Hello,

We sell battery toys through importers in many countries and want a robot kitten for children from three years. It should travel about the floor by itself, find a new way when it meets a wall or chair leg, and swing its legs as it goes. It should meow and sing, light its eyes, and answer a stroke on the head and a press on the back. A child should be able to turn the head at least 20 degrees each way, and it should stay there.

We plan on 100,000 a year. This is a cheap product, so cost decides wherever safety doesn't. It may be at most 190 mm long, 140 mm wide and 210 mm tall, and weigh under 450 g with batteries. On smooth indoor floors we want 0.1 to 0.25 m/s on fresh batteries, and four hours of play from a set. It must run on ordinary AA cells (IEC R6, up to 14.5 x 50.5 mm).

It has to pass the toy standards EN 71-1 and ISO 8124-1. Parents must need a tool to reach the batteries. Tail and ears must hold a 90 N pull. A paw must take 30 N from a child's hand, and the head a twist of 1.5 N m against the end of its travel. The toy must survive a fall of 0.85 m onto a hard floor. Children will hold the legs and get hair under the toy, and neither may burn out the drive.

Our suppliers are those of any toy firm: plastics and rubber moulders, die casters, press shops, makers of screws, springs and turned parts, electronics assemblers, textile and paint shops.

Please send us a design that we can tool up from.

The designer's answer:

**What the brief asks of the structure**

The hard cases are 90 N on an ear or the tail, 30 N on a paw, 1.5 N m on the neck, and a stalled drive. Travel itself is light work: 390 g weighs 3.8 N, and a tenth of that as rolling drag is about 0.4 N.

**1. Wheels carry it; the legs only act**

Legs that really walk need gripping feet and a controlled shift of weight. A cheap toy gets steadier travel from two driven wheels under the chest. The legs swing on free rollers. The rear rollers carry weight. The front ones pass 1 mm clear of the floor at their lowest and catch the toy when it rocks.

**2. One motor turns it away from walls**

A bumper switch with a second steering motor would work, but costs a motor, a driver and wires. Instead the wheels sit in a free-turning turret, driven by an upright shaft through 1:1 bevel gears. The shaft's torque drives the axle and also pushes the turret round.

- Take 2 N on the turret and a grip of 0.6. Its shim ring resists with 0.2 x 2 N x 6.5 mm = 2.6 mN m.
- The wheels are 20 mm across on a 19 mm track. One tyre slips when T/20 + (T - 2.6)/19 = 0.6 N, so at T = 7 mN m.
- Travel needs 0.4 N x 10 mm = 4 mN m, so the turret holds its course. At a wall the torque rises past 7 and it swings round.

No wire enters the turret, so it can turn endlessly.

**3. Three cells, low behind the turret**

Two cells give 3 V, which a blue lamp takes alone. A fourth abreast makes the tray 62 mm wide, in a body that is 74 mm at its widest and curves in below. Three give 4.5 V. The head hangs forward, so the cells lie behind the turret to balance it.

**4. A narrow gear train between the legs' links**

A 130 motor across the body needs 37 mm with its shaft and tabs. The links stand 45.9 mm apart, and each crank takes over 8 mm of that. So the motor lies lengthwise, and its 8-tooth pinion drives a 28-tooth crown gear. The gearbox stays 25 mm wide inside.

- Two stages of 10:36 follow: 3.5 x 3.6 x 3.6 = 45.4. At 8,000 rpm the wheels turn at 176 rpm: 0.18 m/s.
- A last stage of 12:30 gives 113.4, so the cranks turn at 70 rpm.
- Motor torque is 0.6 mN m. At 0.87 a stage the third gear has 0.6 x 45.4 x 0.66 = 18 mN m, against 4 for the wheels and about 2 for the legs.
- The crank has 0.6 x 113.4 x 0.57 = 39 mN m. Even with the whole weight on the rear paws, 8 mm off their hips, the legs need under 6.

Acetal and nylon gears alternate along the train. Three run on 2 mm steel pins, and the crank gear on the crank shaft. The turret's lower bevel pair is acetal on acetal, greased, so that one moulding serves three places.

**5. Legs that give way when held**

Two cranks of 2.5 mm throw, half a turn apart, each move one link. It joins a 15 mm arm at the front hip to one at the rear, so the legs swing by almost 10 degrees each way, in opposite directions.

A spring of 12 N presses the crank gear onto sloping teeth that slip at about 70 mN m. That is 28 N in the link, or 8 N at a paw 50 mm below its hip.

The clutch can't help at the crank's dead points. There 30 N on a paw puts 30 x 50/15 = 100 N into the link. The 5 mm crank pin sees 100 x 1.7/12.3 = 14 MPa, which acetal takes, as it yields at about 60. If the linkage gives by another degree or so, the leg meets a stop at 11 degrees: a 6 mm peg in a slot of the flank, at 13 mm radius. It takes up to 115 N and bends at about 9 MPa, against some 40 for ABS.

**6. A neck that holds by friction**

A ratchet would click and wear. A 20 x 2 O-ring on the body's hollow stub, squeezed by 0.3 mm in the head's bore, is to hold the head at any angle. Ribs meet two wings on the stub at 25 degrees each way. The wires pass through a 12 mm bore, which leaves the stub a 4 mm wall under its flange.

**7. Shells that trap their trim**

The body, head, legs and tail are ABS halves, and the body's outer wall is 1.8 mm. Bell, pedestal, crown pad, back button, tray and tail have flanges or ears caught between halves, so they need no screws, and a pull from outside lands on these flanges and ears. Each eye dome is clamped from behind by its screwed iris.

**8. Electronics and leads**

One board on the battery tray carries the controller, sound, motor switch and the push switch under the back button. The model shows only its sockets and push switch: circuit, layout and controller program must be done before release. A stalled motor draws only an estimated 0.4 to 0.55 A, too little to trip the 0.75 A fuse for sure. The controller therefore reads a 0.33 ohm shunt and stops the motor after a second.

Keyed plugs serve supply, motor, speaker and head. Two barbed clips on the gearbox keep five wires off the crank. Three wires pass the neck to the lamps and to a copper foil under the crown pad, which senses a hand.

**How the pieces are made**

- Shells, trim, tray and gearbox: moulded ABS. Draft and straight pulls shape the bosses and ribs, except the wire clips' small barbs.
- Eye domes: moulded clear PC.
- Gears, cranks, links, rockers, paw rollers and turret halves: moulded acetal or PA6, gated off their running faces.
- Wheels PP; tyres TPE, stretched over a bead.
- Axles and shafts: cold-headed steel with knurls, which aren't in the model yet. Each hub is pressed up to a stop.
- Contacts: stamped brass. Springs: coiled wire. Boards: FR4.
- Bought: motor with pinion, speaker, switches, lamps, plugs, pins, screws, washers, O-ring, foil, cable tie.

**Order of assembly**

1. Close each leg over its rollers. Mount the legs, rockers and links to both body halves.
2. Build the turret. Load the left gearbox half, close it and press on the second crank.
3. Fit contacts, board and button to the tray.
4. Lay gearbox, pedestal, tray, bell with speaker, and switch into the left body half. Plug in the leads and lay in the tail.
5. Put on the right half. The gearbox pegs enter first, then the crank pin's cone finds its link. Drive five screws.
6. Pass collar and O-ring over the neck, mount the loaded face, connect and tie the lead, and screw on the head's back.
7. Insert cells, screw the door, test.

For service, the door opens with one captive screw. The head opens with four, and once it is off, the body with five.

**Check against the brief**

- Size: met, about 167 x 127 x 190 mm, with the switch's lever, within 190 x 140 x 210.
- Mass: not shown yet. 390 g with cells, against 450, is an estimate; the pieces' masses must be added up from the model.
- AA cells: met. With cells of 50.5 mm the 55 mm bay leaves 3.7 mm for the springs, and its 14.9 mm height and 14.7 mm pitch clear their 14.5 mm.
- Sound, lamps, stroke and press: provided for, to be tested.
- Speed: met by calculation, 0.18 m/s, within 0.1 to 0.25.
- Turning at obstacles: to be tested. The margin between 4 and 7 mN m depends on floor and grip.
- Four hours: to be tested. About 0.3 A x 4 h = 1.2 Ah, which fresh alkaline cells should give.
- Head turn: met, 25 degrees each way against 20. Its holding friction is to be tested.
- Twist of 1.5 N m: to be tested. Each wing takes 55 N on about 3.6 mm², or 15 MPa.
- Ear, 90 N: to be tested, and the weakest spot. An upward pull acts 43 mm off the neck and levers 167 N onto one side of the stub's flange. At the shell's 1.8 mm that would be 167 x 2.5/10.8 = 39 MPa over some 20 mm of rim, close to ABS's limit. A pull inward and up acts 114 mm from the edge that the head tips on, and the flange holds at 35.7 mm: 90 x 114/35.7 = 287 N, or 66 MPa, which would break it. So the flange is 3 mm thick and sees 287 x 2.5/30 = 24 MPa. The stub's wall below it bends about its own middle and is stretched as well: 2 mm would see 287 x 3.5/13.3 + 287/40 = 83 MPa, and its 4 mm see 287 x 4.5/53.3 + 287/80 = 28 MPa. The head's own 3 mm floor carries the same force some 12 mm out to the wall. A plain strip 30 mm wide would see 287 x 12/45 = 77 MPa, too much for ABS, so ribs out to the wall must be added, or a fuller sum must clear it.
- Tail, 90 N: to be tested. An upward pull gives 90 x 20/157 = 11 MPa in the curl, which is low, but it also tips the root in the body, and a sideways pull loads the seam. Root and seam are still to be calculated.
- Paw, 30 N: to be tested. Fore and aft the crank pin and the stop have margin, as in 5. Sideways the hip's screw may see 30 x 58/8 = 218 N, and its hold in 6.5 mm of ABS must be worked out.
- Fall of 0.85 m: to be tested. The cheeks that hold the battery door see an estimated 22 MPa.
- Battery access: met, a screwed door.
- Held legs and hair: the clutch and the one-second stop are meant to cover them; to be tested once the controller is programmed. On part-used cells the motor stalls before the clutch slips, so the electronic stop matters.
- EN 71-1 and ISO 8124-1: to be tested as a whole.
- Cost: not costed. One motor and trapped trim should keep it low, but the many moulds need this volume. Suppliers' prices are needed before tooling.

design.py (build123d, millimetres) builds the pieces and their assembly, and ends with product, the parts list, where each made piece names the folder of its shop programs. Its other words: bodies: what moves as one, the first standing still; joins: how the copies of a body hold; joints: a tree, each at 0 in the pose drawn; flexible: thin and springy; stops: copies that meet at the end of a range; loops: pins that close a linkage; couples: gears, screws, belts and cables; rolls: how it runs on the floor; cables: drawn only; order: each copy with the way it comes from, and how far; show: about six seconds of the product at work; along: threaded on before the wire is fixed; in_place: wound, tied or threaded where it sits; yearly: how many are made in a year; spec: the ratings, loads, sizes and flows of such a product; drives: what moves each axis. Part 1 of 3:

FILE: design.py
import functools
import math
from bisect import bisect

from build123d import *

# Robot kitten with a bump-and-go turret. It looks along -y, and its left side is +x.

WALL = 1.8
LEAN = math.tan(math.radians(1.5))  # draft where a shell leaves its parting
DRAFT = 0.7  # degrees, on bosses, ribs and flat lands
SLOPE = math.tan(math.radians(DRAFT))
PLAY = 0.1  # round a trapped ear or flange
RIB = 1.4
LEAD_IN = 0.5  # at the mouth of a pocket
FAR = 70  # a boss or rib runs so far, and is trimmed by its shell
BIG, SMALL = 2.6, 2.2  # screws for plastics
PILOT = {BIG: 2.05, SMALL: 1.75}
SPIGOT, SCREW_FLOOR = 1, 1.6  # a boss enters its mate so far, and the screw's head bears on that floor

# Head. Its own frame stands on the neck: z along the neck's axis, the face toward -y, the seam in y = 0.
NECK_AT, NECK_TILT, NECK_TURN = (0, -27.5, 85.7), 8, 25  # the ends of its turn
HEAD = [  # height, half width, depth of the face, depth of the back, fullness of the face
    (0, 24, 30.5, 21, 2.2), (3, 29, 36.5, 24, 2.3), (8, 34, 42.5, 27, 2.4), (15, 39, 47.5, 30, 2.4), (24, 43, 51, 33, 2.45), (34, 45, 52, 34.5, 2.45), (44, 45, 50, 34.5, 2.45),
    (54, 42.5, 46.5, 32.5, 2.45), (63, 38, 42.5, 29, 2.45), (70, 32.5, 38.5, 24.5, 2.45), (76, 26, 33.5, 18.5, 2.4), (80, 19, 27.5, 13, 2.3), (82.5, 12, 18.5, 7.5, 2.2), (84, 2, 3, 1.5, 2)]
EYE_AT, EYE_OUT, EYE_UP, EYE_D = (21.4, -36.8, 53.7), 28, 26, 19.2  # the left eye's rim: middle, angles that it looks out and up, diameter
EYE_R, EYE_WALL, EYE_SEAT, EYE_FLANGE = 14.5, 1.2, 3, 1.8  # the dome's radius; wall, depth of its seat and width of its flange
PUPIL_D, LAMP_BORE = 11.6, 4.2  # the raised pupil, and the opening in its middle that the lamp shines through
LAMP_LEAN, LAMP_LEGS, LAMP_TUBE = 1.2, 10, 7.5  # from the rim's middle to the lamp's axis; the lamp's height over its board; its tube's end behind the rim
IRIS_SCREW_X, IRIS_LUG = 14.6, (9.6, 2.2, 8)  # a lug on each side of the iris is screwed to the face: its depth behind the rim, thickness, width
EYE_BOARD, EYE_BOARD_BACK, EYE_SCREW_X, BOARD_T = (54, 13), 15.2, 7.5, 1.6
EYE_SOCKETS = {"neck": (0, -2.5, 3), "foil": (0, 3.6, 2)}  # JST PH on the eye board's back: x, y, ways
SOCKET = (20, 58, 13, 14, 5.5)  # hollow round each eye: x, z, half width, half height, depth
BRIDGE = (0, 46, 9.5, 9, 5.8)  # ridge of the nose, likewise
CHEEK = (8, 40.7, 9.3, 6.2, 2)  # whisker pad, likewise
NOSE = [(0, 42.8), (3.4, 45), (5.9, 48.3), (4.1, 50), (0, 50.4)]  # the left half of its outline: x, z
NOSE_Y, NOSE_SLOPE = -57.3, 14  # its middle, and how far it leans back
MOUTH_Z, MOUTH_D = 37.7, 2.4
EAR_AT, EAR_TILT = (33, 65), 33  # x, z of its root, and its lean outward
EAR = [  # along the ear, inner edge, crest of the fold, outer edge, height of the fold, depth of the back
    (-16, -25.5, -12, 20.5, 22, 15), (-5, -25.5, -12.5, 22.5, 22, 14.5), (5, -24.5, -13.5, 21.8, 20.5, 13), (12, -21.8, -13.3, 19.8, 18, 11.5), (19, -19, -12.6, 16.7, 16, 10),
    (26, -16.6, -11.5, 12.5, 13.5, 8), (32, -14, -10, 7.8, 11, 6.5), (37.5, -11, -7.7, 2.4, 7.8, 4.6), (41.3, -8.5, -5.9, -1.7, 4.6, 3.2), (42.8, -6.2, -5.2, -4.1, 1.2, 1.2)]
EAR_RIM, EAR_WEB = 3.8, 2
PAD_HALF, PAD_FRONT, PAD_BACK = 11.8, 25.5, 12  # the crown pad's outline about the seam
PAD_CENTRE, PAD_R, PAD_WALL = (0, -8, 32.5), 52, 1.5
PAD_FOOT, PAD_EAR = 73, (8, 3, 1.5)  # underside; width, reach and thickness of its ears
FOIL_D, FOIL_T = 16, 0.1
HEAD_SCREWS = [(x * hand, z, meet) for x, z, meet in ((31, 22, 18), (19, 69.5, 13)) for hand in (1, -1)]  # x, z, and how far in front of the seam the bosses meet
STUB_D, STUB_BORE, STUB_FLANGE = 20, 12, 26.6
NECK_GAP, NECK_D, COLLAR_Y, SEAT = 0.2, 46.4, -4.3, 7.5  # the body's top below the head, its diameter, its middle, the collar's seat below the head
NECK_WALL = 3  # the head's floor, the body's top and its stub's flange, which take a pull on an ear
FLANGE = (NECK_WALL + 0.15, 2 * NECK_WALL + 0.15)  # of the body's stub, inside the head
WING_W, WING_R, WING_CORNER, STOP_W = 9, 15.2, 0.8, 2  # a wing on each side of that flange, and the ribs that it meets
O_RING, RING_SQUEEZE, RING_GROOVE = (STUB_D, 2), 0.3, 2.65  # the friction ring lies in a groove under that flange, and the head's halves close round it
NECK_BORE = STUB_D + 2 * (O_RING[1] - RING_SQUEEZE)
TIE_AT, TIE_PEG, TIE_BUNDLE = (0, -12, 12), 3, 4  # the neck's wires are tied to a peg of the face
COLLAR_R, COLLAR_CORD, COLLAR_SEAM = 27.1, 3.8, (0.4, 0.25)  # the seam over the bell is a moulded line, so wide and deep

# Body, along y
BODY = [  # y, half width, bottom, widest, top, fullness above, fullness below
    (-59, 2, 54, 56, 58, 2, 2), (-57, 12, 42.5, 56, 73, 2.2, 2), (-52, 22, 32.5, 55, 81, 2.5, 2.1), (-44, 29.5, 24, 54, 85, 2.9, 2.2), (-34, 34.5, 19, 53, 86, 3.2, 2.3), (-20, 36.5, 16.5, 53, 86, 3.2, 2.4),
    (-4, 36.5, 17.5, 53, 85, 3, 2.4), (12, 36.5, 20.5, 54, 86, 2.8, 2.5), (28, 37, 24, 55, 87.5, 2.8, 2.6), (42, 37, 27.5, 56, 88, 2.8, 2.6), (54, 34.5, 31.5, 57, 86, 2.7, 2.6),
    (64, 28, 37, 58, 81, 2.5, 2.4), (71, 17.5, 45, 59, 73.5, 2.2, 2.1), (74.5, 1.5, 57.5, 59, 60.5, 2, 2)]
FLANK_X, HIP_Z = 33.8, 54.5
HIP_Y, HIP_SEAT = (-21.5, 39.5), (19.5, 22.5)  # front and rear: the axes, and the radii of the flats round them
BODY_SCREWS = [(-44.5, 71.5, 8), (-48.5, 36, 0), (14.5, 46.3, 20), (46.5, 77.5, 9), (64, 48.4, 0)]  # y, z, and how far left of the seam the bosses meet
BELL_AT, BELL_R, BELL_D, BELL_WALL = (0, -49.5, 57.6), 16, 28.2, 1.6
BELL_BACK, BELL_EAR = -51.7, (8, 2.7, 1.5)
BELL_SLOTS = [(0, 9.4, 12), (0, 4.2, 18.5), (8.6, -5.4, 5.8), (-8.6, -5.4, 5.8)]  # x, z, length
BELL_SLOT_W, BELL_BAND, BELL_RING = 1.8, (-0.5, 1, 0.8), (-7.5, 3.7)  # the band's height, half width and rise; height and radius of the ring below it
TAIL_AT, TAIL_R, TAIL_D, TAIL_WALL = (0, 44.5, 89), 20, 13.4, 1.6
TAIL_FROM, TAIL_TO, TAIL_ROOT = -25, 90, 9
TAIL_EAR, TAIL_PEGS = (9, 3.3, 3), (-10, 75)
TURRET_Y = -23
PEDESTAL = [(16.3, 3.4), (17.4, 4.8), (19.2, 16), (19.8, 26), (19.9, 32)]  # radius, height
PEDESTAL_WALL, PEDESTAL_EAR = 1.6, (12, 4.6, 1.6)
SWITCH_AT = (0, 63.8, 59)
BUTTON_D, BEZEL_D, BUTTON_Y, BUTTON_TOP, CEILING = 9, 13, 42.5, 60.2, 55.6  # in the tray's frame
BUTTON_FLANGE, BUTTON_PLAY, BUTTON_STROKE = (12, 1.3), 0.3, 0.8  # its flange lies between the ceiling and a shelf that takes a knock

# Legs. Their own frame stands on the hip's axis, with the seam in x = 0.
LEG_X = 45.3
LEGS = ([  # z, front, widest, back, outer width, inner width, reach of the middle toe
    (-49.5, -21.5, -13, -3, 11, 9, 1.5), (-46, -27.5, -14, 2.5, 16, 14, 2.7), (-40, -31, -15, 5, 18.3, 16.3, 3.2), (-34, -29.5, -13, 6.5, 17.5, 15.6, 2.9), (-30, -25, -10, 8, 15, 13.5, 1.7), (-26.5, -19.5, -6, 9, 12.5, 11.2, 0),
    (-18, -18.5, -3, 12, 12.7, 10.8, 0), (-9, -19, -1, 15, 13.2, 10.9, 0), (0, -19, 0, 17, 13.2, 11, 0), (8, -17, 0, 15.5, 11.2, 10.9, 0), (14, -11.5, 0, 11, 7.2, 9.7, 0), (18, -1, 0, 1, 0.5, 0.5, 0)], [
    (-49.5, -18, -5, 9, 12, 9, 1.5), (-46, -24, -6, 14, 16.5, 14, 2.7), (-40, -27, -7, 16, 18.3, 16.3, 3.2), (-34, -25, -5, 17, 17.3, 15.6, 2.9), (-30, -19.5, -1, 17.5, 15.3, 13.5, 1.7), (-26.5, -13, 2, 18, 13.6, 11.2, 0),
    (-18, -15, 2, 18.5, 14.2, 10.8, 0), (-9, -20, 1, 19.5, 14.8, 11, 0), (0, -22, 0, 19.5, 14.5, 11, 0), (10, -19.5, 0, 16.5, 11.8, 10.9, 0), (17, -13, 0, 11, 7.5, 9.7, 0), (21, -1, 0, 1, 0.5, 0.5, 0)])
TOE_W = 6.5  # from the seam to the crease beside the middle toe, which is a step that leaves the mould sideways
LEG_SCREWS = ([(-3, -33.5, 5), (-14, -6, 0)], [(-9, -36.5, 7), (-11, -9, 0)])  # y, z, and how far outside the seam the bosses meet
JOURNAL_D, KEY_BAR, KEY_EYE, THRUST_D = 12, 4, 5.6, 16  # the journal ends in two prongs, astride a bar of the rocker
STOP_R, STOP_D, STOP_PLAY = 13, 6, 0.3  # a peg on each leg runs in a slot of the flank, whose ends take a forced leg off the linkage
ROLLER_AT = ((-8, -45.8), (0, -47.5))  # y, z; the front rollers pass 1 clear of the floor at their lowest
ROLLER_D, ROLLER_W, ROLLER_X, ROLLER_AXLE, ROLLER_COLLAR = 14, 4, 1, 16, 3  # the rollers stop on a collar of their axle

# Leg linkage
ARM, THROW = 15, 2.5
HIP_SPAN = HIP_Y[1] - HIP_Y[0]
LINK_TILT = math.degrees(math.asin(2 * ARM / HIP_SPAN))  # the link is square to both arms at mid swing
LINK_L = math.sqrt(HIP_SPAN ** 2 - 4 * ARM ** 2)
SWING = 11  # to the stops; the cranks swing the legs by 9.8
ROCKER_X, ROCKER_T, ROCKER_HUB, ROCKER_PIN = 29.15, 3, 16, 4.6
LINK_T, LINK_W, YOKE_WALL, RUN = 3, 8.4, 3, 0.2  # RUN: play of moulded pieces that move on each other
LINK_X = ROCKER_X - ROCKER_T - RUN - LINK_T
CRANK_PIN, CRANK_D, CRANK_HUB, SHAFT_D, CRANK_SHAFT = 5, 11, 9, 4, 42
CRANK_NOSE, YOKE_FUNNEL = (2.6, 0.4), (0.7, 0.5)  # the pin's cone (length, radius of its tip) and the slot's funnel (width, depth) find each other over the link's whole travel as the body is closed
SHAFT_KEY = (1.3, 5.4)  # a flat at each end of the crank shaft, on opposite sides, sets the cranks half a turn apart: from the axis, length

# Gear train
MODULE, HEAVY, PRESSURE, SHIFT, BACKLASH = 0.5, 0.7, math.radians(20), 0.25, 0.16
MOTOR_TEETH, CROWN_TEETH, PINION_TEETH, WHEEL_TEETH, LAST_TEETH, CRANK_TEETH, BEVEL_TEETH = 8, 28, 10, 36, 12, 30, 12
PIN_D, PIN_L, PIN_CHAMFER, PIN_BORE, GRIP = 2, 26, 0.2, 2.1, 0.05  # steel pins; a running bore; a hub that is pressed on a knurl is so much smaller
PIN_SEAT, THIRD_PIN_X = 3.8, 3.5  # each end of a pin sits so deep in a parallel bore; the third pin stands so far left, in a boss outside the wall
PIN_SPARE = 0.5  # the left bores are so much deeper, and take the longest pin of ISO 2338
GATE_TRACK = (7.8, 0.4)  # a recess in the left wall round the third gear's boss, in which that gear's gate runs: diameter, depth
THIRD_Z, SECOND_WAY, CROWN_WAY, CRANK_WAY = 50, 72, 30, 5  # height of the third gear; degrees from each gear to the next: the crank gear passes 0.6 clear of the second pinion when the clutch opens
CROWN_SPAN, CROWN_DISC, SECOND_SPAN, THIRD_SPAN = (-8, 2.3), (-4.2, -2.75), (-7.6, 8.7), (-2.3, 12.3)  # along x
PINION_SPAN, PINION_BORE = (2, 7), 1.97  # along the motor's shaft
SECOND_WHEEL, THIRD_WHEEL, CRANK_WHEEL = (-7.5, -5), (5.6, 8.1), (9.3, 12.1)
BEVEL_HEEL, BEVEL_TOE, BEVEL_RIM, BEVEL_END, BEVEL_R = HEAVY * BEVEL_TEETH / 2, 2.7, 5, 5.9, 4.7
DOG_RING, DOG_TOOTH, DOG_TEETH = (3.1, 4.1), (2.1, 0.7, 0.6), 6  # the clutch's teeth on the crank's hub: radii; foot, top, height
GEAR_HUB = (7, 5)  # the crank gear slides on this hub: diameter, and where the spring bears
CLUTCH_SPRING = (0.7, 5.8, 10, 23.5)  # wire, outside, active coils, free length: 12 N as fitted
MOTOR_TORQUE, MOTOR_RPM, EFFICIENCY, CLUTCH_SLIP = 0.0006, 8000, 0.57, 0.07  # N m at 0.25 A; rpm on 4.5 V as the toy travels; of the four stages; N m at the crank
CASE_X, CASE_WALL = 12.5, 1.6
CASE = [(-33.5, 39.6), (-3.3, 39.6), (3.7, 46.5), (3.7, 56.3), (27.7, 56.3), (27.7, 77), (0, 77), (-12, 75.7), (-26, 71.3), (-33.5, 63)]  # inside: y, z
CASE_LUGS, CASE_PEGS, PEG_D = [(-37.6, 52), (9.5, 52.2), (-33.2, 69.8)], [(-29, 43.5), (12, 72)], 4
PEG_L = 8  # the pegs enter the body before a crank pin meets its link
MOTOR_SET_BACK, CRADLE_RIBS = 12, (5, 16)  # the motor's front behind the crown gear's axis; ribs behind its front
FORKS, FORK_Z, FORK_GAP, FORK_H, FORK_BARB = [(-12, -5), (17, 24)], 62, 1.1, 6.8, 0.18  # barbed clips hold five wires clear of crank and rocker; they are on the right half, which lies uppermost in the open body
STEADY = (4.2, 2, 2.6)  # a shelf of the right half bears the upright shaft under its bevel gear: half width, thickness, reach past the seam

# Turret
WHEEL_D, TYRE_T, TYRE_STRETCH, WHEEL_X, WHEEL_W = 20, 2, 0.3, 7.6, 3.8
WHEEL_WEB = 1.4  # of wheels and paw rollers
BEAD = (0.5, 1.6, 0.6)  # round the wheel, in a groove of the tyre: height, foot, top
AXLE_Z = WHEEL_D / 2
CHAMBER, CARRIER_X, SKID_D, SKID_Z = 5.95, 7.4, 29.6, 3.4
CARRIER_SCREW, CARRIER_DEEP, CARRIER_FLOOR = (4.2, 20), 4.6, 2
THRUST_Z, THRUST = 24.5, (10.06, 16, 1)  # steel shim ring DIN 988: bore, outside, thickness
SWIVEL_D, SWIVEL_FLANGE, SWIVEL_LIFT = 8, 9.8, 0.35
UPRIGHT_LIFT = 0.2  # the chamber is so much higher over the lower bevel gear: the upright shaft's end play
UPRIGHT_D, BEVEL_SEAT, AXLE_COLLAR, SHAFT_PLAY = 3, 2.5, (3.4, 1.2), 0.1  # the upright shaft; the axle and the seats of the bevel gears; the collar that the axle's gear stops on; play in their bearings

# Battery tray. Its own frame: x across, y along the cells, z = 0 on the door
TRAY_AT, TRAY_TILT = (0, 3, 21.3), 12
CELL_D, CELL_L, CELL_PITCH = 14.3, 50.3, 14.7  # IEC R6 (AA); the bay takes the largest, 14.5 x 50.5
BAY_W, BAY_L, BAY_H, TRAY_WALL = 44.4, 55, 14.9, 1.6
TRAY_EAR_Y, TRAY_EAR = 26.5, (19, 3.3, 1.6)
DOOR_T, DOOR_SCREW_Y, DOOR_LUG, DOOR_NECK, LUG_H = 2.4, 59.6, 8, 24, 7
DOOR_TAB, DOOR_CHEEK, DOOR_BAR = 10, 2, 2.6  # three tabs hook over a bar between four cheeks, which take the cells' weight in a fall
KEEPER = (2.2, 5, 0.3)  # a nylon washer on its thread keeps the screw in the door
STRIP_T, PLATE_W, PLATE_H, TAG, TAG_X = 0.4, 11, 14.6, (3.4, 5.2), -2.1  # the solder tag stands off the plate's middle, beside the gearbox
BARB, LIP = (0.4, 2, 4.5), 0.6  # on a plate's edges: height, start, end; the ribs' lips stand lower over it than a cell's pip
PLATE_RIB = 2.3  # the ribs reach so far past a plate's edge, and the outer ones join the side walls
CELL_SPRING = (0.4, 4.6, 3.5, 8)  # wire, outside, active coils, free length
CELL_GAP = BAY_L - CELL_L - 2 * STRIP_T
BOARD, BOARD_Y, BOARD_LIFT, BOARD_HOLES = (44, 27), 48.5, 5.5, [(-17.5, -4), (17.5, -4)]
BOARD_Z = BAY_H + TRAY_WALL + BOARD_LIFT
SOCKETS = {"supply": (15, 9, 2), "motor": (6, 9, 2), "speaker": (-3, 9, 2), "head": (-13.5, 9, 3)}  # JST PH: x, y, ways

# Bought units
MOTOR_D, MOTOR_FLATS, MOTOR_L, MOTOR_CAP, MOTOR_TABS, MOTOR_SHAFT_L, MOTOR_BOSS, MOTOR_BOSS_H, MOTOR_TAB_X = 20.1, 15.1, 25, 5, 3, 9, 6.1, 1.6, 6.6
SPEAKER_D, SPEAKER_H, SPEAKER_RIM, SPEAKER_RIM_H, SPEAKER_TRAY, SPEAKER_FLOOR, SPEAKER_CUP, SPEAKER_VENT = 28, 5, 2, 0.6, 2.6, 22, 13.5, 2.2
SLIDE_L, SLIDE_W, SLIDE_H, SLIDE_LEVER, SLIDE_TRAVEL, SLIDE_PITCH = 12.7, 6.9, 8, (4, 3, 4), 4, 4.7
LAMP_PITCH, TIE_W, TIE_T, TIE_HEAD = 2.54, 2.5, 1, (5, 4.7, 3.6)
TACT_W, TACT_H, TACT_BODY, TACT_BUTTON, TACT_PINS, TACT_TRAVEL = 6, 13, 3.5, 3.5, (6.5, 4.5), 0.25

X, Y, Z = Vector(1, 0, 0), Vector(0, 1, 0), Vector(0, 0, 1)
ON = (Align.CENTER, Align.CENTER, Align.MIN)


# ---- Places

def polar(radius, degrees):
    return radius * math.cos(math.radians(degrees)), radius * math.sin(math.radians(degrees))


def beside(point, radius, degrees):
    return tuple(a + b for a, b in zip(point, polar(radius, degrees)))


def eye_axis():
    out, up = math.radians(EYE_OUT), math.radians(EYE_UP)
    return Vector(math.sin(out) * math.cos(up), -math.cos(out) * math.cos(up), math.sin(up))


def eye_plane(hand):
    """An eye's frame in the head: z the way that the face leaves its mould, y the way that the eye leans from it."""
    n = eye_axis()
    return Plane((hand * EYE_AT[0], *EYE_AT[1:]), x_dir=Vector(hand * n.X, 0, n.Z).cross(-Y), z_dir=-Y)


NECK = Plane(NECK_AT).rotated((NECK_TILT, 0, 0))
TRAY = Plane(TRAY_AT).rotated((TRAY_TILT, 0, 0))
EYE_LEAN = math.degrees(math.acos(-eye_axis().Y))
EYE_SLANT = Plane.XY.rotated((-EYE_LEAN, 0, 0))  # the rim's plane in the eye's frame
IRIS_GAP, IRIS_CENTRE = EYE_WALL + 0.15, EYE_SLANT.z_dir * (-1 - math.sqrt(EYE_R ** 2 - EYE_D ** 2 / 4))  # the iris lies so far inside the dome's outside; the middle of its sphere
LAMP_AT = eye_plane(1).from_local_coords((0, LAMP_LEAN, 0)) - Z * EYE_AT[2]  # the left lamp on the eye board: x and z
GATE_PAD = NECK.from_local_coords((0, (STUB_BORE + STUB_FLANGE) / 4, FLANGE[1] + 0.45))  # a level land on the stub's flange, where each half of the body is gated
TAIL_WAY = Vector(0, *polar(1, TAIL_FROM + 90))
TAIL_FOOT = Plane(Vector(TAIL_AT) + Vector(0, *polar(TAIL_R, TAIL_FROM)) - TAIL_WAY * TAIL_ROOT, x_dir=X, z_dir=TAIL_WAY)
THIRD = (TURRET_Y, THIRD_Z)  # the gears' axes: y, z
SECOND = beside(THIRD, MODULE * (PINION_TEETH + WHEEL_TEETH) / 2, SECOND_WAY)
CROWN = beside(SECOND, MODULE * (PINION_TEETH + WHEEL_TEETH) / 2, CROWN_WAY)
CRANK = beside(THIRD, HEAVY * (LAST_TEETH + CRANK_TEETH) / 2, CRANK_WAY)
GEAR_PINS = [(CROWN, CROWN_SPAN, 0), (SECOND, SECOND_SPAN, 0), (THIRD, THIRD_SPAN, THIRD_PIN_X)]  # axis, its gear's span, the pin's middle
MOTOR = Plane((0, CROWN[0] + MOTOR_SET_BACK, CROWN[1]), x_dir=Z, z_dir=-Y)
ARM_WAY = (LINK_TILT - 90, LINK_TILT + 90)  # the front arms hang down, the rear ones stand up
ARM_PIN = [beside((y, HIP_Z), ARM, way) for y, way in zip(HIP_Y, ARM_WAY)]
YOKE = Vector(CRANK[0] - ARM_PIN[0][0], CRANK[1] - ARM_PIN[0][1]).rotate(Axis.Z, -LINK_TILT)  # the crank's axis in the link's frame


# ---- Plain features

def rod(a, b, d, end_d=None):
    a, b = Vector(a), Vector(b)
    plane, length = Plane(a, z_dir=b - a), (b - a).length
    return Solid.make_cone(d / 2, end_d / 2, length, plane) if end_d else Solid.make_cylinder(d / 2, length, plane)


def boss(tip, root, d):
    """A round with draft: d across at its tip, and wider at its root."""
    return rod(tip, root, d, d + 2 * SLOPE * (Vector(root) - Vector(tip)).length)


def brick(x, y, z, root=None, plane=Plane.XY):
    """A block between the pairs x, y and z. With root ("+x", "-z") it has draft, and widens toward that end."""
    spans = [sorted(s) for s in (x, y, z)]
    k = "xyz".index(root[1]) if root else 2
    tip, foot = spans[k][::-1] if root and root[0] == "-" else spans[k]
    i, j = (k + 1) % 3, (k + 2) % 3
    ends = []
    for level, more in ((tip, 0), (foot, SLOPE * abs(foot - tip) * bool(root))):
        corners = [{k: level, i: spans[i][a] + more * (2 * a - 1), j: spans[j][b] + more * (2 * b - 1)} for a, b in ((0, 0), (1, 0), (1, 1), (0, 1))]
        ends.append(Wire.make_polygon([plane.from_local_coords((c[0], c[1], c[2])) for c in corners]))
    return Solid.make_loft(ends, ruled=True)


def turned(outline, plane=Plane.XY):
    """The outline (radius, height) turned about the plane's z."""
    return Solid.revolve(Face(Wire.make_polygon([plane.from_local_coords((r, 0, z)) for r, z in outline])), 360, Axis(plane.origin, plane.z_dir))


def ball(centre, radius, axis=X):
    return Solid.make_sphere(radius, Plane(centre, z_dir=axis))


def past(plane):
    """All that lies on the plane's +z side."""
    return brick((-2 * FAR, 2 * FAR), (-2 * FAR, 2 * FAR), (0, 2 * FAR), plane=plane)


def pocket(ear, root, middle, level, hand, plane=Plane.XY):
    """Four ribs along x, flared at the mouth and hollow right out to the shell, round an ear (width, reach, thickness) that starts at x = root, y = middle, z = level."""
    y, z = (middle - ear[0] / 2 - PLAY, middle + ear[0] / 2 + PLAY), (level - PLAY / 2, level + ear[2] + PLAY / 2)
    ribs = brick((hand * root, hand * FAR), (y[0] - RIB, y[1] + RIB), (z[0] - RIB, z[1] + RIB), "+x" if hand > 0 else "-x", plane)
    less = SLOPE * (FAR / 3 - ear[1] - 1.5)
    mouth = [Wire.make_polygon([plane.from_local_coords((hand * (root + deep), y[a] + more * (2 * a - 1), z[b] + more * (2 * b - 1))) for a, b in ((0, 0), (1, 0), (1, 1), (0, 1))])
             for deep, more in ((-LEAD_IN, 1.5 * LEAD_IN), (3 * LEAD_IN, -0.5 * LEAD_IN))]
    return ribs - brick((hand * (root - 1), hand * (root + FAR / 3)), (y[0] + less, y[1] - less), (z[0] + less, z[1] - less), "-x" if hand > 0 else "+x", plane) - Solid.make_loft(mouth, ruled=True)


def reach(room, at, way, d):
    """How far a hole of d can run from at before it meets the room's wall."""
    across = Plane(at, z_dir=way)
    starts = [across.from_local_coords((*polar(d / 2, a), 0)) for a in range(10, 360, 90)]
    return min(max((p - Vector(at)).dot(way) for p, _ in room.find_intersection_points(Axis(s, way))) for s in starts)


def head_d(size):
    return round(1.9 * size, 1)


def pilot_boss(room, at, way, size, meet=0.0, spigot=SPIGOT):
    """The boss that a screw bites in, which comes along way: its body, what of it stands past the seam, and its hole."""
    at, d = Vector(at), 2.1 * size
    tip = at + way * (meet - spigot)
    deep, r = min(reach(room, tip, way, PILOT[size]) - 0.2, 8 * PILOT[size]), PILOT[size] / 2 + 0.02
    hole = turned([(0, -1), (size / 2 + 0.1, -1), (size / 2 + 0.1, 0), (r, 0.4), (r - deep * SLOPE, deep), (0, deep)], Plane(tip, z_dir=way))
    return [boss(tip, at + way * FAR, d)], [boss(tip, at, d)] if meet < spigot else [], [hole]


def well_boss(at, way, size, meet=0.0):
    """The boss that the same screw's head is sunk in: its body, what of it stands past the seam, and its stepped hole."""
    at, well = Vector(at), head_d(size) / 2 + 0.3
    tip, seat, floor = at + way * meet, 1.05 * size + 0.12, SPIGOT + SCREW_FLOOR
    hole = turned([(0, -1), (seat + 0.3, -1), (seat + 0.3, 0), (seat + 0.02, 0.3), (seat, SPIGOT), (size / 2 + 0.18, SPIGOT), (size / 2 + 0.15, floor), (well, floor), (well + FAR * SLOPE, FAR), (0, FAR)], Plane(tip, z_dir=-way))
    return [boss(tip, at - way * FAR, 2 * well + 2.7)], [boss(tip, at, 2 * well + 2.7)] if meet > 0 else [], [hole]


def screw_seat(at, way, meet=0.0):
    return Plane(Vector(at) + way * (meet - SPIGOT - SCREW_FLOOR), z_dir=-way)


def gathered(joints):
    return [[solid for joint in joints for solid in joint[k]] for k in range(3)]


def mirrored(shape):
    with BuildPart() as other:
        mirror(shape, about=Plane.YZ)
    return other.part


# ---- Sculpted bodies

def turn_of(rows, s):
    return math.acos(max(-1, min(1, 1 - 2 * (s - rows[0][0]) / (rows[-1][0] - rows[0][0]))))


def row_at(rows, s):
    """The sizes at s, on curves through the rows that round off at both ends and never overshoot."""
    ts, t = [turn_of(rows, r[0]) for r in rows], turn_of(rows, s)
    k = min(bisect(ts, t), len(ts) - 1) - 1
    h = ts[k + 1] - ts[k]
    u, out = (t - ts[k]) / h, []
    for i in range(1, len(rows[0])):
        a, b, c = [(rows[j + 1][i] - rows[j][i]) / (ts[j + 1] - ts[j]) for j in (max(k - 1, 0), k, min(k + 1, len(ts) - 2))]
        p, q = [2 * m * b / (m + b) if m * b > 0 else 0 for m in (a, c)]
        out.append((1 + 2 * u) * (1 - u) ** 2 * rows[k][i] + u * (1 - u) ** 2 * h * p + u * u * (3 - 2 * u) * rows[k + 1][i] + u * u * (u - 1) * h * q)
    return out


def inset(rows, s, wall, ways):
    """The sizes at s, one wall further in; ways says for each size whether it shrinks (1), grows (-1) or stays (0)."""
    near = [(row_at(rows, s + wall * math.sin(a)), wall * math.cos(a)) for a in map(math.radians, range(-84, 85, 6))] if wall else []
    return [way * min(way * r[i] - d for r, d in near) if way and wall else size for i, (size, way) in enumerate(zip(row_at(rows, s), ways))]


def stations(first, last, count):
    return [first + (last - first) * (1 - math.cos(math.pi * k / (count - 1))) / 2 for k in range(count)]


def oval(angle, n):
    """A point of the unit outline of fullness n: 2 is a circle."""
    c, s = math.cos(angle), math.sin(angle)
    r = (abs(c) ** n + abs(s) ** n) ** (1 / n)
    return c / r, s / r


def curve(points):
    return Edge.make_spline([Vector(p) for p in points], parameters=list(range(len(points))))


def half_section(runs, back):
    """Curves through the runs of points, closed along the seam; a room reaches back past it."""
    a, b = Vector(runs[0][0]), Vector(runs[-1][-1])
    corners = [b, b + back, a + back, a] if back.length else [b, a]
    return Wire([*map(curve, runs), *(Edge.make_line(p, q) for p, q in zip(corners, corners[1:]))])


def swell(spot, x, z):
    return spot[4] * math.exp(-((x - spot[0]) / spot[2]) ** 2 - ((z - spot[1]) / spot[3]) ** 2)


def ease(t):
    t = max(0, min(1, t))
    return t * t * (3 - 2 * t)


def face_relief(x, y, z, wall):
    """The face over the plain head: sockets, the nose's ridge, whisker pads, and a flat land round each eye."""
    x, front = abs(x), ease(-y / 24)
    y += front * (swell(SOCKET, x, z) + swell(SOCKET, -x, z) - swell(BRIDGE, x, z))
    r = math.hypot((x - CHEEK[0]) / CHEEK[2], (z - CHEEK[1]) / CHEEK[3])
    lip = ease((CHEEK[1] + 1 - z) / 4) * (not wall)
    y -= CHEEK[4] * (lip * ease((1.1 - r) / 0.3) * max(1 - 0.45 * r * r, 0) + (1 - lip) * ease((1.5 - r) / 1.4))
    n = eye_axis()
    dx, dz = x - EYE_AT[0], z - EYE_AT[2]
    dy = -(n.X * dx + n.Z * dz) / n.Y
    land = front * ease((1.2 * EYE_D - math.hypot(dx, dy, dz)) / (0.76 * EYE_D))
    return y + land * (EYE_AT[1] + dy - wall / n.Y - y)


@functools.cache
def head_form(side, wall=0.0):
    """Half the head: side -1 the face, 1 the back."""
    sections, levels, z = [], [], wall
    top = HEAD[-1][0] - 1.1 * wall
    while z < top - 0.2:
        levels.append(z)
        fine = 1.1 + 2.1 * ease(abs(z - 39) / 20 - 0.25) if side < 0 and not wall else 3.2
        z += min(fine, 0.4 + 0.5 * (z - wall), 0.45 * (top - z))
    count = 16 if side > 0 else 32 if wall else 56
    for z in [*levels, top]:
        half, face, back, n = inset(HEAD, z, wall, (1, 1, 1, 0))
        half, deep, rise, points = max(half, 1), max(face if side < 0 else back, 1), SLOPE * (1 - ease(z / 20 - 0.1)), []
        for k in range(count + 1):
            t = 2 * k / count - 1
            c, s = oval(math.pi / 2 * (1 + (0.45 * t + 0.55 * t ** 3 if side < 0 else t)), n if side < 0 else 2.1)
            x, y = c * (half - LEAN * deep * s), side * deep * s
            y = face_relief(x, y, z, wall) if side < 0 else y
            points.append((x, y, z + rise * abs(y)))
        sections.append(half_section([points], Vector(0, -side, -rise) * bool(wall)))
    return Solid.make_loft(sections)


@functools.cache
def ear_form(side, hand, wall=0.0):
    """Half an ear. In front a fold runs up the inner edge and falls to a web with a raised rim; the back is a plain bowl."""
    (along_z, along_x), sections = polar(1, EAR_TILT), []
    first, last = EAR[0][0] + wall, EAR[-1][0] - wall * (5.5 if side < 0 else 3.2)
    for s in stations(2 * first - last, last, 31)[15:]:
        inner, crest, outer, fold, back = row_at(EAR, s)
        if side > 0:
            inner, outer, back = inner + 1.3 * wall, outer - 2 * wall, back - wall
            outline = [((inner + outer) / 2 - (outer - inner) / 2 * c * (1 - 0.12 * h), back * h) for c, h in (oval(math.pi * k / 12, 2) for k in range(13))]
        else:
            foot = crest + min(0.5 * fold, 0.55 * (outer - crest))
            rim, web = min(EAR_RIM, 0.75 * fold), min(EAR_WEB, 0.6 * fold)
            if wall:
                inner, crest, foot, fold, web = inner + 1.1 * wall, crest - 0.1 * wall, foot - 1.05 * wall, fold - 1.2 * wall, 0
            outline = [(inner + (crest - inner) * a, -fold * b) for a, b in ((0, 0), (0.05, 0.25), (0.17, 0.52), (0.39, 0.77), (0.7, 0.94), (1, 1))]
            outline += [(crest + (foot - crest) * a, -web - (fold - web) * b) for a, b in ((0.27, 0.92), (0.48, 0.7), (0.65, 0.42), (0.83, 0.17))]
            if wall:
                outline += [(foot, 0)]
            else:
                lip = min(4.5, 0.45 * (outer - foot))
                outline += [(foot + (outer - lip - foot) * a, -web - (fold - web) * b - (rim - web) * c) for a, b, c in ((0.04, 0.04, 0), (0.22, 0, 0), (0.46, 0, 0.05), (0.72, 0, 0.3), (0.97, 0, 0.7))]
                outline += [(outer - lip * a, -rim * b) for a, b in ((0.52, 1), (0.22, 0.85), (0.06, 0.47), (0, 0))]
        points = [(hand * (EAR_AT[0] + s * along_x + u * along_z), y, EAR_AT[1] + s * along_z - u * along_x) for u, y in outline]
        sections.append(half_section([points], Vector(0, -side * 0.8 * bool(wall), 0)))
    return Solid.make_loft(sections)


def nose_form():
    """A rounded triangle that stands out of the muzzle as a low cushion."""
    middle, sections = (NOSE[0][1] + NOSE[-1][1]) / 2 + 0.5, []
    outline = NOSE + [(-x, z) for x, z in NOSE[-2:0:-1]]
    for share, back in ((1.14, 8.5), (1.11, 5.8), (1.07, 3.5), (1.01, 1.9), (0.88, 1), (0.68, 0.48), (0.44, 0.18), (0.18, 0)):
        points = [Vector(x * share, NOSE_Y + back + (z - middle) * share * math.tan(math.radians(NOSE_SLOPE)), middle + (z - middle) * share) for x, z in outline]
        sections.append(Wire([Edge.make_spline(points, periodic=True)]))
    return Solid.make_loft(sections)


@functools.cache
def head_skin(side, wall=0.0):
    """Half the head with its ears; with wall, the room inside."""
    with BuildPart() as skin:
        add([head_form(side, wall), ear_form(side, 1, wall), ear_form(side, -1, wall)])
        if side < 0 and not wall:
            add(nose_form())
    return skin.part


@functools.cache
def body_form(wall=0.0):
    sections = []
    for y in stations(BODY[0][0] + 1.05 * wall, BODY[-1][0] - 1.05 * wall, 30):
        half, low, mid, top, above, below = inset(BODY, y, wall, (1, -1, 0, 1, 0, 0))
        points = []
        for k in range(17):
            c, s = oval(math.pi * k / 16, above if k < 8 else below)
            points.append((max(half, 1) * s, y, mid + c * (max(top - mid if c > 0 else mid - low, 1) - LEAN * half * s)))
        sections.append(half_section([points], -X * bool(wall)))
    return Solid.make_loft(sections)


@functools.cache
def body_skin(wall=0.0):
    """The left half of the body with the collar's seat, the neck and its stub, the hips' flats and the button's bezel; with wall, the room inside."""
    back = COLLAR_Y + COLLAR_R + 2
    seam = past(Plane((-0.6 * bool(wall), 0, 0), z_dir=-X))
    with BuildPart() as skin:
        add(body_form(wall))
        notch = [(-FAR, -SEAT - wall), (back + 0.2 * wall, -SEAT - wall), beside((back + 0.2 * wall, -SEAT - wall), FAR, 22), (-FAR, FAR)]
        add(Solid.extrude(Face(Wire.make_polygon([NECK.from_local_coords((-2, y, z + 2 * SLOPE)) for y, z in notch])), (X - NECK.z_dir * SLOPE) * FAR), mode=Mode.SUBTRACT)
        neck = rod(NECK.from_local_coords((0, COLLAR_Y, -SEAT - wall - 1)), NECK.from_local_coords((0, COLLAR_Y, 1)), NECK_D - 2 * wall)
        add(neck - seam - past(Plane(NECK.from_local_coords((0, 0, -NECK_GAP - wall / WALL * NECK_WALL)), z_dir=NECK.z_dir + X * SLOPE)))
        for y, radius in zip(HIP_Y, HIP_SEAT):
            add(rod((FLANK_X - wall, y, HIP_Z), (FLANK_X + 6, y, HIP_Z), 2 * radius + wall, 2 * radius + wall + 8), mode=Mode.SUBTRACT)
        if wall:
            add(NECK.location * rod((0, 0, -SEAT), (0, 0, FLANGE[1] + 1), STUB_D - wall / WALL * (STUB_D - STUB_BORE)) - seam)
        else:
            journal, groove = NECK_BORE / 2 - 0.15, FLANGE[0] - RING_GROOVE
            stub = [(0, -NECK_GAP - 1), (journal, -NECK_GAP - 1), (journal, groove - 0.05), (STUB_D / 2, groove), (STUB_D / 2, FLANGE[0]), (STUB_FLANGE / 2 - 0.3, FLANGE[0] + 0.05), (STUB_FLANGE / 2, FLANGE[0] + 0.35),
                    (STUB_FLANGE / 2, FLANGE[1] - 0.45), (STUB_FLANGE / 2 - 0.3, FLANGE[1] - 0.15), (STUB_BORE / 2 - 0.5, FLANGE[1]), (0, FLANGE[1])]
            wing = brick((STUB_D / 2 - 0.5, WING_R), (-WING_W / 2, WING_W / 2), (FLANGE[0] + 0.2, FLANGE[1] - 0.25), "-x")
            add([turned(stub, NECK) - seam, NECK.location * wing.fillet(WING_CORNER, wing.edges().group_by(Axis.X)[-1].filter_by(Axis.Z))])
            add(brick((0, 2), (GATE_PAD.Y - 1.2, GATE_PAD.Y + 1.2), (GATE_PAD.Z - 1, GATE_PAD.Z)))
            add(turned([(0, CEILING + 0.5), (BEZEL_D / 2, CEILING + 0.5), (BEZEL_D / 2, BUTTON_TOP - 1.1), (BEZEL_D / 2 - 0.6, BUTTON_TOP - 0.5), (0, BUTTON_TOP - 0.3)], TRAY.shift_origin(TRAY.from_local_coords((0, BUTTON_Y, 0)))) - seam)
    return skin.part


@functools.cache
def leg_form(rear, outer, wall=0.0):
    """Half a left leg. The middle toe stands out from the side toe at a crease."""
    rows, way, sections = LEGS[rear], 1 if outer else -1, []
    for z in stations(rows[0][0] + wall, rows[-1][0] - 1.1 * wall, 38)[1:-1]:
        front, mid, back, out, inn, toe = inset(rows, z, wall, (-1, 0, 1, 1, 1, 0))
        paw, rise = 1 - ease((z + 34) / 10), SLOPE * (1 - ease((z + 47) / 12))
        half, n = max(out if outer else inn, 0.8), 2.2 + 0.3 * paw + (0 if outer else 1.8 * ease((z + 30) / 20))
        ahead, behind = max(mid - front, 0.8), max(back - mid, 0.8)
        share = min((TOE_W - 0.7 * wall) / half, 0.45)
        crease, runs = math.atan2(share, (1 - share ** n) ** (1 / n)), []
        for first, last, count in ((0, crease, 5), (crease, math.pi, 12)):
            runs.append([])
            for k in range(count + 1):
                c, s = oval(first + (last - first) * k / count, n)
                lobe = toe * (1 - (s / share) ** 2.6) if first == 0 else 0
                runs[-1].append((way * half * s, mid - c * ((ahead if c > 0 else behind) - LEAN * half * s) - lobe, z + rise * half * s))
        sections.append(half_section(runs, Vector(-way, 0, -rise) * bool(wall)))
    return Solid.make_loft(sections)


# ---- Head

def eye_prism(more, low=-20, high=8, grow=0.0):
    """The eye's outline, that much larger, drawn along the face's pull; grow widens it inward."""
    ends = [Wire.make_ellipse(EYE_D / 2 + more - z * grow, EYE_D / 2 * -eye_axis().Y + more - z * grow, Plane.XY.offset(z)) for z in (low, high)]
    return Solid.make_loft(ends, ruled=True)


def eye_slice(more, front, back):
    """A flange of the eye's outline between two depths behind its rim."""
    return eye_prism(more) - past(EYE_SLANT.offset(-front)) - past(EYE_SLANT.offset(-back).reverse())


def eye_cup(less, back):
    """The eye's dome, that much smaller, on a skirt down to a depth behind its rim."""
    centre = EYE_SLANT.z_dir * -math.sqrt(EYE_R ** 2 - EYE_D ** 2 / 4)
    return (ball(centre, EYE_R - less) & eye_prism(-less, grow=SLOPE)) - past(EYE_SLANT.offset(-back).reverse())


def iris_lugs(depth):
    """The axes of the four screws of the irises, at that depth behind the rims' middles."""
    return [eye_plane(hand).from_local_coords((x, 0, -depth)) for hand in (1, -1) for x in (IRIS_SCREW_X, -IRIS_SCREW_X)]


def iris_steps(more=0.0):
    """The room over an iris's lugs, beside its flange, where the face's bosses stand."""
    edge, half = EYE_D / 2 + EYE_FLANGE + 0.15 - more, IRIS_LUG[2] / 2 + 1
    return [brick((hand * edge, hand * (IRIS_SCREW_X + half)), (-half, half), (-IRIS_LUG[0] - 10 * more, 2), "+z") for hand in (1, -1)]


def pad_prism(more, low, high, grow=0.0):
    """The crown pad's outline, that much larger, drawn along the neck's axis; grow widens it downward."""
    ends = []
    for z in (low, high):
        extra = more + (high - z) * grow
        halves = [[(c * (PAD_HALF + extra - 0.04 * (deep + extra) * s), side * (deep + extra) * s, z) for c, s in (oval(math.pi * k / 12, n) for k in range(13))] for side, deep, n in ((-1, PAD_FRONT, 2.4), (1, PAD_BACK, 1.9))]
        ends.append(Wire([curve(halves[0]), curve(halves[1][::-1])]))
    return Solid.make_loft(ends, ruled=True)


def pad_window(side, more=0.0):
    """The notch that half the crown pad stands in."""
    deep, n = ((PAD_FRONT, 2.4), (PAD_BACK, 1.9))[side > 0]
    half, deep = PAD_HALF + PLAY + more, deep + PLAY + more
    points = [(c * (half - 0.04 * deep * s), side * deep * s, PAD_FOOT + PAD_EAR[2] + 0.4) for c, s in (oval(math.pi * k / 12, n) for k in range(13))]
    return Solid.extrude(Face(half_section([points], Vector(0, -side * 2, 0))), Z * 14)


def pad_pocket(side):
    return pocket(PAD_EAR, (PAD_BACK if side > 0 else PAD_FRONT) + 0.3, 0, PAD_FOOT, side, Plane.XY.rotated((0, 0, 90)))


def neck_hole(more=0.0):
    """The bore that grips the friction ring, flared at the seam so that the halves don't pinch it"""
    r = NECK_BORE / 2 + more
    flare = [(r + LEAD_IN, 0), (r - 0.8, 4), (0.8 - r, 4), (-r - LEAD_IN, 0), (0.8 - r, -4), (r - 0.8, -4)]
    return rod((0, 0, -1), (0, 0, NECK_WALL + 0.3), 2 * r) + Solid.extrude(Face(Wire.make_polygon([(x, y, -1) for x, y in flare])), Z * (NECK_WALL + 1.3))


def head_floor(side):
    return brick((-FAR, FAR), (-side * 2, side * FAR), (-1, NECK_WALL - 0.03), "+y" if side > 0 else "-y")


def neck_stops(side):
    """The ribs whose ends meet the stub's wings at the ends of the head's turn"""
    corner, facing_way = Vector(WING_R, WING_W / 2 + 0.05).rotate(Axis.Z, NECK_TURN), Y.rotate(Axis.Z, NECK_TURN)
    return [brick((hand * (corner.X - STOP_W), hand * corner.X), (side * (corner.Y - STOP_W), side * FAR), (0, FLANGE[1]), "+y" if side > 0 else "-y")
            & past(Plane((hand * corner.X, side * corner.Y, 0), z_dir=(hand * facing_way.X, side * facing_way.Y, 0))) for hand in (1, -1)]


def tie_peg():
    """A peg on a keel along the floor"""
    z = TIE_AT[2] - (TIE_BUNDLE - TIE_PEG) / 2
    return [boss((0, TIE_AT[1] + 3, z), (0, -FAR, z), TIE_PEG - 0.04), brick((-RIB / 2, RIB / 2), (-FAR, TIE_AT[1] - 6.5), (0, z), "-y")]


@functools.cache
def make_face_shell():
    room = head_skin(-1, WALL)
    joints = [pilot_boss(head_form(-1, WALL), (x, 0, z), -Y, BIG, meet) for x, z, meet in HEAD_SCREWS]
    joints += [pilot_boss(head_form(-1, WALL), (x, 0, EYE_AT[2]), -Y, BIG, -EYE_AT[1] - EYE_BOARD_BACK, 0) for x in (EYE_SCREW_X, -EYE_SCREW_X)]
    joints += [pilot_boss(head_form(-1, WALL), (p.X, 0, p.Z), -Y, SMALL, -p.Y, 0) for p in iris_lugs(IRIS_LUG[0])]
    bosses, _, holes = gathered(joints)
    eyes = [eye_plane(hand).location for hand in (1, -1)]
    with BuildPart() as hollow:
        add(room)
        add([eye * (eye_prism(EYE_FLANGE - 0.4, -14, 9, -SLOPE) - past(EYE_SLANT.offset(-EYE_SEAT).reverse())) for eye in eyes], mode=Mode.SUBTRACT)
        add([*bosses, pad_pocket(-1), head_floor(-1), *neck_stops(-1), *tie_peg()], mode=Mode.SUBTRACT)
    with BuildPart() as face:
        add(head_skin(-1))
        add(hollow.part, mode=Mode.SUBTRACT)
        add([eye * eye_prism(PLAY, -12, 9, SLOPE) for eye in eyes], mode=Mode.SUBTRACT)
        add([*holes, pad_window(-1), neck_hole(), rod((0, -FAR, MOUTH_Z), (0, -40, MOUTH_Z), MOUTH_D)], mode=Mode.SUBTRACT)
    return face.part


@functools.cache
def make_head_back():
    bosses, stubs, holes = gathered([well_boss((x, 0, z), -Y, BIG, meet) for x, z, meet in HEAD_SCREWS])
    with BuildPart() as hollow:
        add(head_skin(1, WALL))
        add([*bosses, pad_pocket(1), head_floor(1), *neck_stops(1)], mode=Mode.SUBTRACT)
    with BuildPart() as back:
        add(head_skin(1))
        add(hollow.part, mode=Mode.SUBTRACT)
        add(stubs)
        add([*holes, pad_window(1), neck_hole()], mode=Mode.SUBTRACT)
    return back.part


def pad_dome(less):
    return ball(PAD_CENTRE, PAD_R - less) & pad_prism(-0.15 - less, PAD_FOOT - bool(less), PAD_CENTRE[2] + PAD_R + 1, SLOPE if less == 0 else 2 * SLOPE)


def make_crown_pad():
    with BuildPart() as pad:
        add(pad_dome(0))
        with BuildSketch(Plane.XY.offset(PAD_FOOT)):
            with Locations((0, (PAD_BACK - PAD_FRONT) / 2)):
                RectangleRounded(PAD_EAR[0], PAD_BACK + PAD_FRONT + 2 * PAD_EAR[1], 1)
        extrude(amount=PAD_EAR[2])
        add(pad_dome(PAD_WALL), mode=Mode.SUBTRACT)
    return pad.part


def make_eye_dome():
    with BuildPart() as dome:
        add([eye_cup(0, EYE_SEAT + EYE_WALL / 2), eye_slice(EYE_FLANGE, EYE_SEAT, EYE_SEAT + EYE_WALL)])
        add(eye_cup(EYE_WALL, EYE_SEAT + EYE_WALL + 0.3), mode=Mode.SUBTRACT)
    return dome.part


def iris_cap(less=0.0):
    """The iris's cap on its skirt, that much smaller."""
    return eye_prism(-IRIS_GAP - less, grow=SLOPE) & ball(IRIS_CENTRE, EYE_R - IRIS_GAP - less)

def make_iris():
    """A cap with a raised pupil, open in the middle for the lamp. Its two lugs hold the dome on its seat, and take a push on the eye."""
    seat, front = EYE_SEAT + EYE_WALL, Plane(IRIS_CENTRE + EYE_SLANT.z_dir * (EYE_R - IRIS_GAP), x_dir=X, z_dir=EYE_SLANT.z_dir)
    (depth, thick, width), riser, lamp = IRIS_LUG, EYE_D / 2 + EYE_FLANGE - IRIS_LUG[1], Vector(0, LAMP_LEAN, 0)
    with BuildPart() as hollow:
        add(iris_cap(EYE_WALL))
        add(past(EYE_SLANT.offset(-seat - EYE_WALL - 0.3).reverse()), mode=Mode.SUBTRACT)
    with BuildPart() as lugs:
        with BuildSketch(Plane.XY.offset(-depth - thick)):
            SlotCenterToCenter(2 * IRIS_SCREW_X, width)
            with GridLocations(2 * IRIS_SCREW_X, 0, 2, 1):
                Circle(SMALL / 2 + 0.1, mode=Mode.SUBTRACT)
        extrude(amount=depth + thick, taper=-DRAFT)
        add([*iris_steps(), brick((-riser, riser), (-width, width), (-depth - thick - 1, 1), "-z"), past(EYE_SLANT.offset(-seat - EYE_WALL / 2))], mode=Mode.SUBTRACT)
    with BuildPart() as iris:
        add(iris_cap())
        add(past(EYE_SLANT.offset(-seat - EYE_WALL / 2).reverse()), mode=Mode.SUBTRACT)
        add([eye_slice(EYE_FLANGE, seat, seat + EYE_WALL), lugs.part])
        add(turned([(0, -2.2), (PUPIL_D / 2 + 0.4, -2.2), (PUPIL_D / 2 - 1, -0.45), (PUPIL_D / 2 - 2.4, 0.05), (1.8, 0.35), (0, 0.45)], front))
        add(hollow.part, mode=Mode.SUBTRACT)
        add([boss(lamp - Z * LAMP_TUBE, lamp + Z * 4, LAMP_BORE + 2.4) & iris_cap(EYE_WALL / 2), brick((-2.6, 2.6), (LAMP_LEAN, EYE_D / 2), (0.3 - LAMP_TUBE, 4), "+z") & iris_cap(0.4 * EYE_WALL)])  # tube for the lamp, joined to the skirt
        add(turned([(0, -LAMP_TUBE), (LAMP_BORE / 2 + 0.6, -LAMP_TUBE), (LAMP_BORE / 2 + 0.1, 0.8 - LAMP_TUBE), (LAMP_BORE / 2 - 0.03, 5), (0, 5)], Plane(lamp)), mode=Mode.SUBTRACT)
    return iris.part


def make_collar():
    middle, low = -COLLAR_CORD - 0.3, -SEAT
    inner, outer = NECK_D / 2 + 0.15, COLLAR_R + math.sqrt(COLLAR_CORD ** 2 - (middle - low) ** 2)
    with BuildPart() as collar:
        with BuildSketch(Plane.XZ):
            with BuildLine():
                ThreePointArc((outer, low), (COLLAR_R + COLLAR_CORD, middle), shoulder := beside((COLLAR_R, middle), COLLAR_CORD, 150))
                Polyline(shoulder, (inner + 0.1, shoulder[1] - 0.8), (inner, low), (inner + 1.5, low), (inner + 1.7, middle + 0.6))
                ThreePointArc((inner + 1.7, middle + 0.6), (COLLAR_R - 0.5, middle + 2), (outer - 1.1, middle + 0.6))
                Polyline((outer - 1.1, middle + 0.6), (outer - 0.95, low), (outer, low))
            make_face()
        revolve(axis=Axis.Z)
        seam = brick((-COLLAR_SEAM[0] / 2, COLLAR_SEAM[0] / 2), (-FAR, -COLLAR_R), (low + 0.3, 1))
        add(seam - Solid.make_torus(COLLAR_R, COLLAR_CORD - COLLAR_SEAM[1], Plane.XY.offset(middle)), mode=Mode.SUBTRACT)
    return collar.part


# ---- Body

def tray_notch(more=0.0):
    """The openings in the belly for the tray, its door's lug and the bar that its door hooks on."""
    m = 0.15 + more
    return [brick((-1, BAY_W / 2 + TRAY_WALL + m), (-TRAY_WALL - m, BAY_L + TRAY_WALL + m), (-20, BAY_H - 0.5), "-x", TRAY),
            brick((-1, DOOR_LUG / 2 + m), (BAY_L, DOOR_SCREW_Y + DOOR_LUG / 2 + m), (-20, LUG_H + m), "-x", TRAY),
            brick((-1, HOOK + m), (-2 * TRAY_WALL - m, 0), (-20, 7 + m), "-x", TRAY)]


def body_openings(more=0.0):
    """Notches in the seam: for the bell, the pedestal, the tail, the button, the switch and the tray."""
    bell, switch = Vector(BELL_AT), Vector(SWITCH_AT)
    return [rod((0, -FAR, bell.Z), (0, BELL_BACK, bell.Z), BELL_D + 0.3 + 2 * more),
            brick((BELL_D / 2 - 2, BELL_D / 2 + BELL_EAR[1] + PLAY), (BELL_BACK - BELL_EAR[2] - PLAY / 2, BELL_BACK + PLAY / 2), (bell.Z - BELL_EAR[0] / 2 - PLAY, bell.Z + BELL_EAR[0] / 2 + PLAY), "-x"),
            brick((BELL_D / 2 - 2, BELL_D / 2 + BELL_BAND[2] + PLAY + more), (-FAR, BELL_BACK - BELL_EAR[2] / 2), [bell.Z + BELL_BAND[0] + s * (1.3 * BELL_BAND[1] + more) for s in (1, -1)], "-x"),
            rod((0, TURRET_Y, 10), (0, TURRET_Y, PEDESTAL[-1][1] - 4), 2 * PEDESTAL[-1][0] + 0.1 + 2 * more),
            rod(TAIL_FOOT.from_local_coords((0, 0, -0.1)), TAIL_FOOT.from_local_coords((0, 0, TAIL_ROOT + 8)), TAIL_D + 0.4 + 2 * more),
            rod(TRAY.from_local_coords((0, BUTTON_Y, CEILING - 1)), TRAY.from_local_coords((0, BUTTON_Y, BUTTON_TOP + 2)), BUTTON_D + 2 * RUN + 2 * more),
            brick((-1, SLIDE_LEVER[1] / 2 + 0.5 + more), (switch.Y + 1, FAR + 10), (switch.Z - SLIDE_TRAVEL - 0.5 - more, switch.Z + SLIDE_TRAVEL + 0.5 + more)),
            *tray_notch(more)]


def button_cage():
    """A ceiling and a shelf for the button's flange, tied by two cheeks"""
    shelf, half = CEILING - BUTTON_PLAY - BUTTON_FLANGE[1] - BUTTON_STROKE, BUTTON_FLANGE[0] / 2 + PLAY
    cage = brick((-2, FAR), (BUTTON_Y - half - RIB, BUTTON_Y + half + RIB), (shelf - RIB, CEILING + 10), "+x", TRAY)
    slot = brick((-3, 24), (BUTTON_Y - half, BUTTON_Y + half), (shelf + 0.25, CEILING - 0.2), "-x", TRAY)
    return cage - slot - TRAY.location * rod((0, BUTTON_Y, shelf - 3), (0, BUTTON_Y, shelf + 1), BUTTON_D - 2.4)


def body_ribs():
    """What both halves carry inside"""
    bell, switch = Vector(BELL_AT), Vector(SWITCH_AT)
    ribs = [boss((ROCKER_X + 0.15, y, HIP_Z), (FAR, y, HIP_Z), JOURNAL_D + 3.6) for y in HIP_Y]
    ribs += [boss((CASE_X + CASE_WALL + PLAY / 2, y, z), (FAR, y, z), PEG_D + 2.8) for y, z in CASE_PEGS]
    ribs += [pocket(PEDESTAL_EAR, PEDESTAL[-1][0] + 0.4, TURRET_Y, PEDESTAL[-1][1] - PEDESTAL_EAR[2], 1), pocket(TRAY_EAR, BAY_W / 2 + TRAY_WALL + 0.2, TRAY_EAR_Y, BAY_H, 1, TRAY)]
    ribs += [pocket(TAIL_EAR, TAIL_D / 2 + 0.3, 0, 0, 1, TAIL_FOOT)]
    rim = BELL_BACK + SPEAKER_RIM_H + 0.55  # one slot takes the bell's ear and the speaker's rim
    ribs += [brick((SPEAKER_D / 2 - 1.6, FAR), (rim, rim + RIB), (bell.Z - 5.6, bell.Z + 5.6), "+x")]
    ribs += [brick((BELL_D / 2 + 0.3, FAR), (-FAR, rim + 0.5), (bell.Z - 5.5, bell.Z + 5.5), "+x")]
    ribs += [brick((-1, FAR), (switch.Y - RIB, FAR + 10), (switch.Z + s * (SLIDE_L / 2 + 0.3), switch.Z + s * (SLIDE_L / 2 + 0.3 + RIB)), "+x") for s in (1, -1)]
    ribs += [brick((1.5, FAR), (switch.Y - RIB - 0.1, switch.Y - 0.1), (switch.Z - SLIDE_L / 2 - 1, switch.Z + SLIDE_L / 2 + 1), "+x")]
    ribs += [brick((SLIDE_W / 2 + PLAY, FAR), (switch.Y - 1, FAR + 10), (switch.Z - RIB / 2, switch.Z + RIB / 2), "+x"), brick((-2, FAR), (switch.Y + SLIDE_H + PLAY, FAR + 10), (switch.Z - SLIDE_L / 2 - 1, switch.Z + SLIDE_L / 2 + 1), "+x")]
    ribs += [brick((0, FAR), (0, 3 * BIG), (-BIG, BIG), "+x", Plane((0, *BODY_SCREWS[1][:2]), x_dir=X, z_dir=(0, *polar(1, 305))))]  # joins the chest's boss to the wall
    return ribs + [button_cage()]


def stop_slot(rear):
    """The slot in a flank whose ends stop the leg's peg"""
    angle = SWING - math.degrees(STOP_PLAY / STOP_R)
    arc = Edge.make_three_point_arc(*(beside((HIP_Y[rear], HIP_Z), STOP_R, ARM_WAY[rear] + a) for a in (-angle, 0, angle)))
    with BuildSketch(Plane.YZ.offset(FLANK_X - WALL - 1)) as outline:
        SlotArc(arc, STOP_D + 2 * STOP_PLAY)
    return Solid.extrude(outline.sketch.face(), X * (WALL + 2))


def body_half(joints):
    """A half of the body as on the left side, with its share of the screw joints."""
    bosses, stubs, holes = gathered(joints)
    with BuildPart() as hollow:
        add(body_skin(WALL))
        add([*body_ribs(), *bosses], mode=Mode.SUBTRACT)
    with BuildPart() as half:
        add(body_skin())
        add(hollow.part, mode=Mode.SUBTRACT)
        add(stubs)
        add([*body_openings(), stop_slot(0), stop_slot(1)], mode=Mode.SUBTRACT)
        for y in HIP_Y:
            r = JOURNAL_D / 2 + 0.125
            add(turned([(0, ROCKER_X), (r - 0.03, ROCKER_X), (r + 0.03, FLANK_X - 0.4), (r + 0.8, FLANK_X + 0.4), (0, FLANK_X + 0.4)], Plane((0, y, HIP_Z), z_dir=X)), mode=Mode.SUBTRACT)
        for y, z in CASE_PEGS:
            deep = min(reach(body_form(WALL), (0, y, z), X, PEG_D), FLANK_X - WALL) - 0.2
            add(turned([(0, CASE_X), (PEG_D / 2 + 0.07 + LEAD_IN, CASE_X), (PEG_D / 2 + 0.07 + LEAD_IN, CASE_X + CASE_WALL), (PEG_D / 2 + 0.07, CASE_X + CASE_WALL + LEAD_IN), (PEG_D / 2 - 0.08, deep), (0, deep)], Plane((0, y, z), z_dir=X)), mode=Mode.SUBTRACT)
        add(holes, mode=Mode.SUBTRACT)
    return half.part


@functools.cache
def make_body_left():
    return body_half([pilot_boss(body_skin(WALL), (0, y, z), X, BIG, meet) for y, z, meet in BODY_SCREWS])


@functools.cache
def make_body_right():
    return mirrored(body_half([well_boss((0, y, z), -X, BIG, meet) for y, z, meet in BODY_SCREWS]))
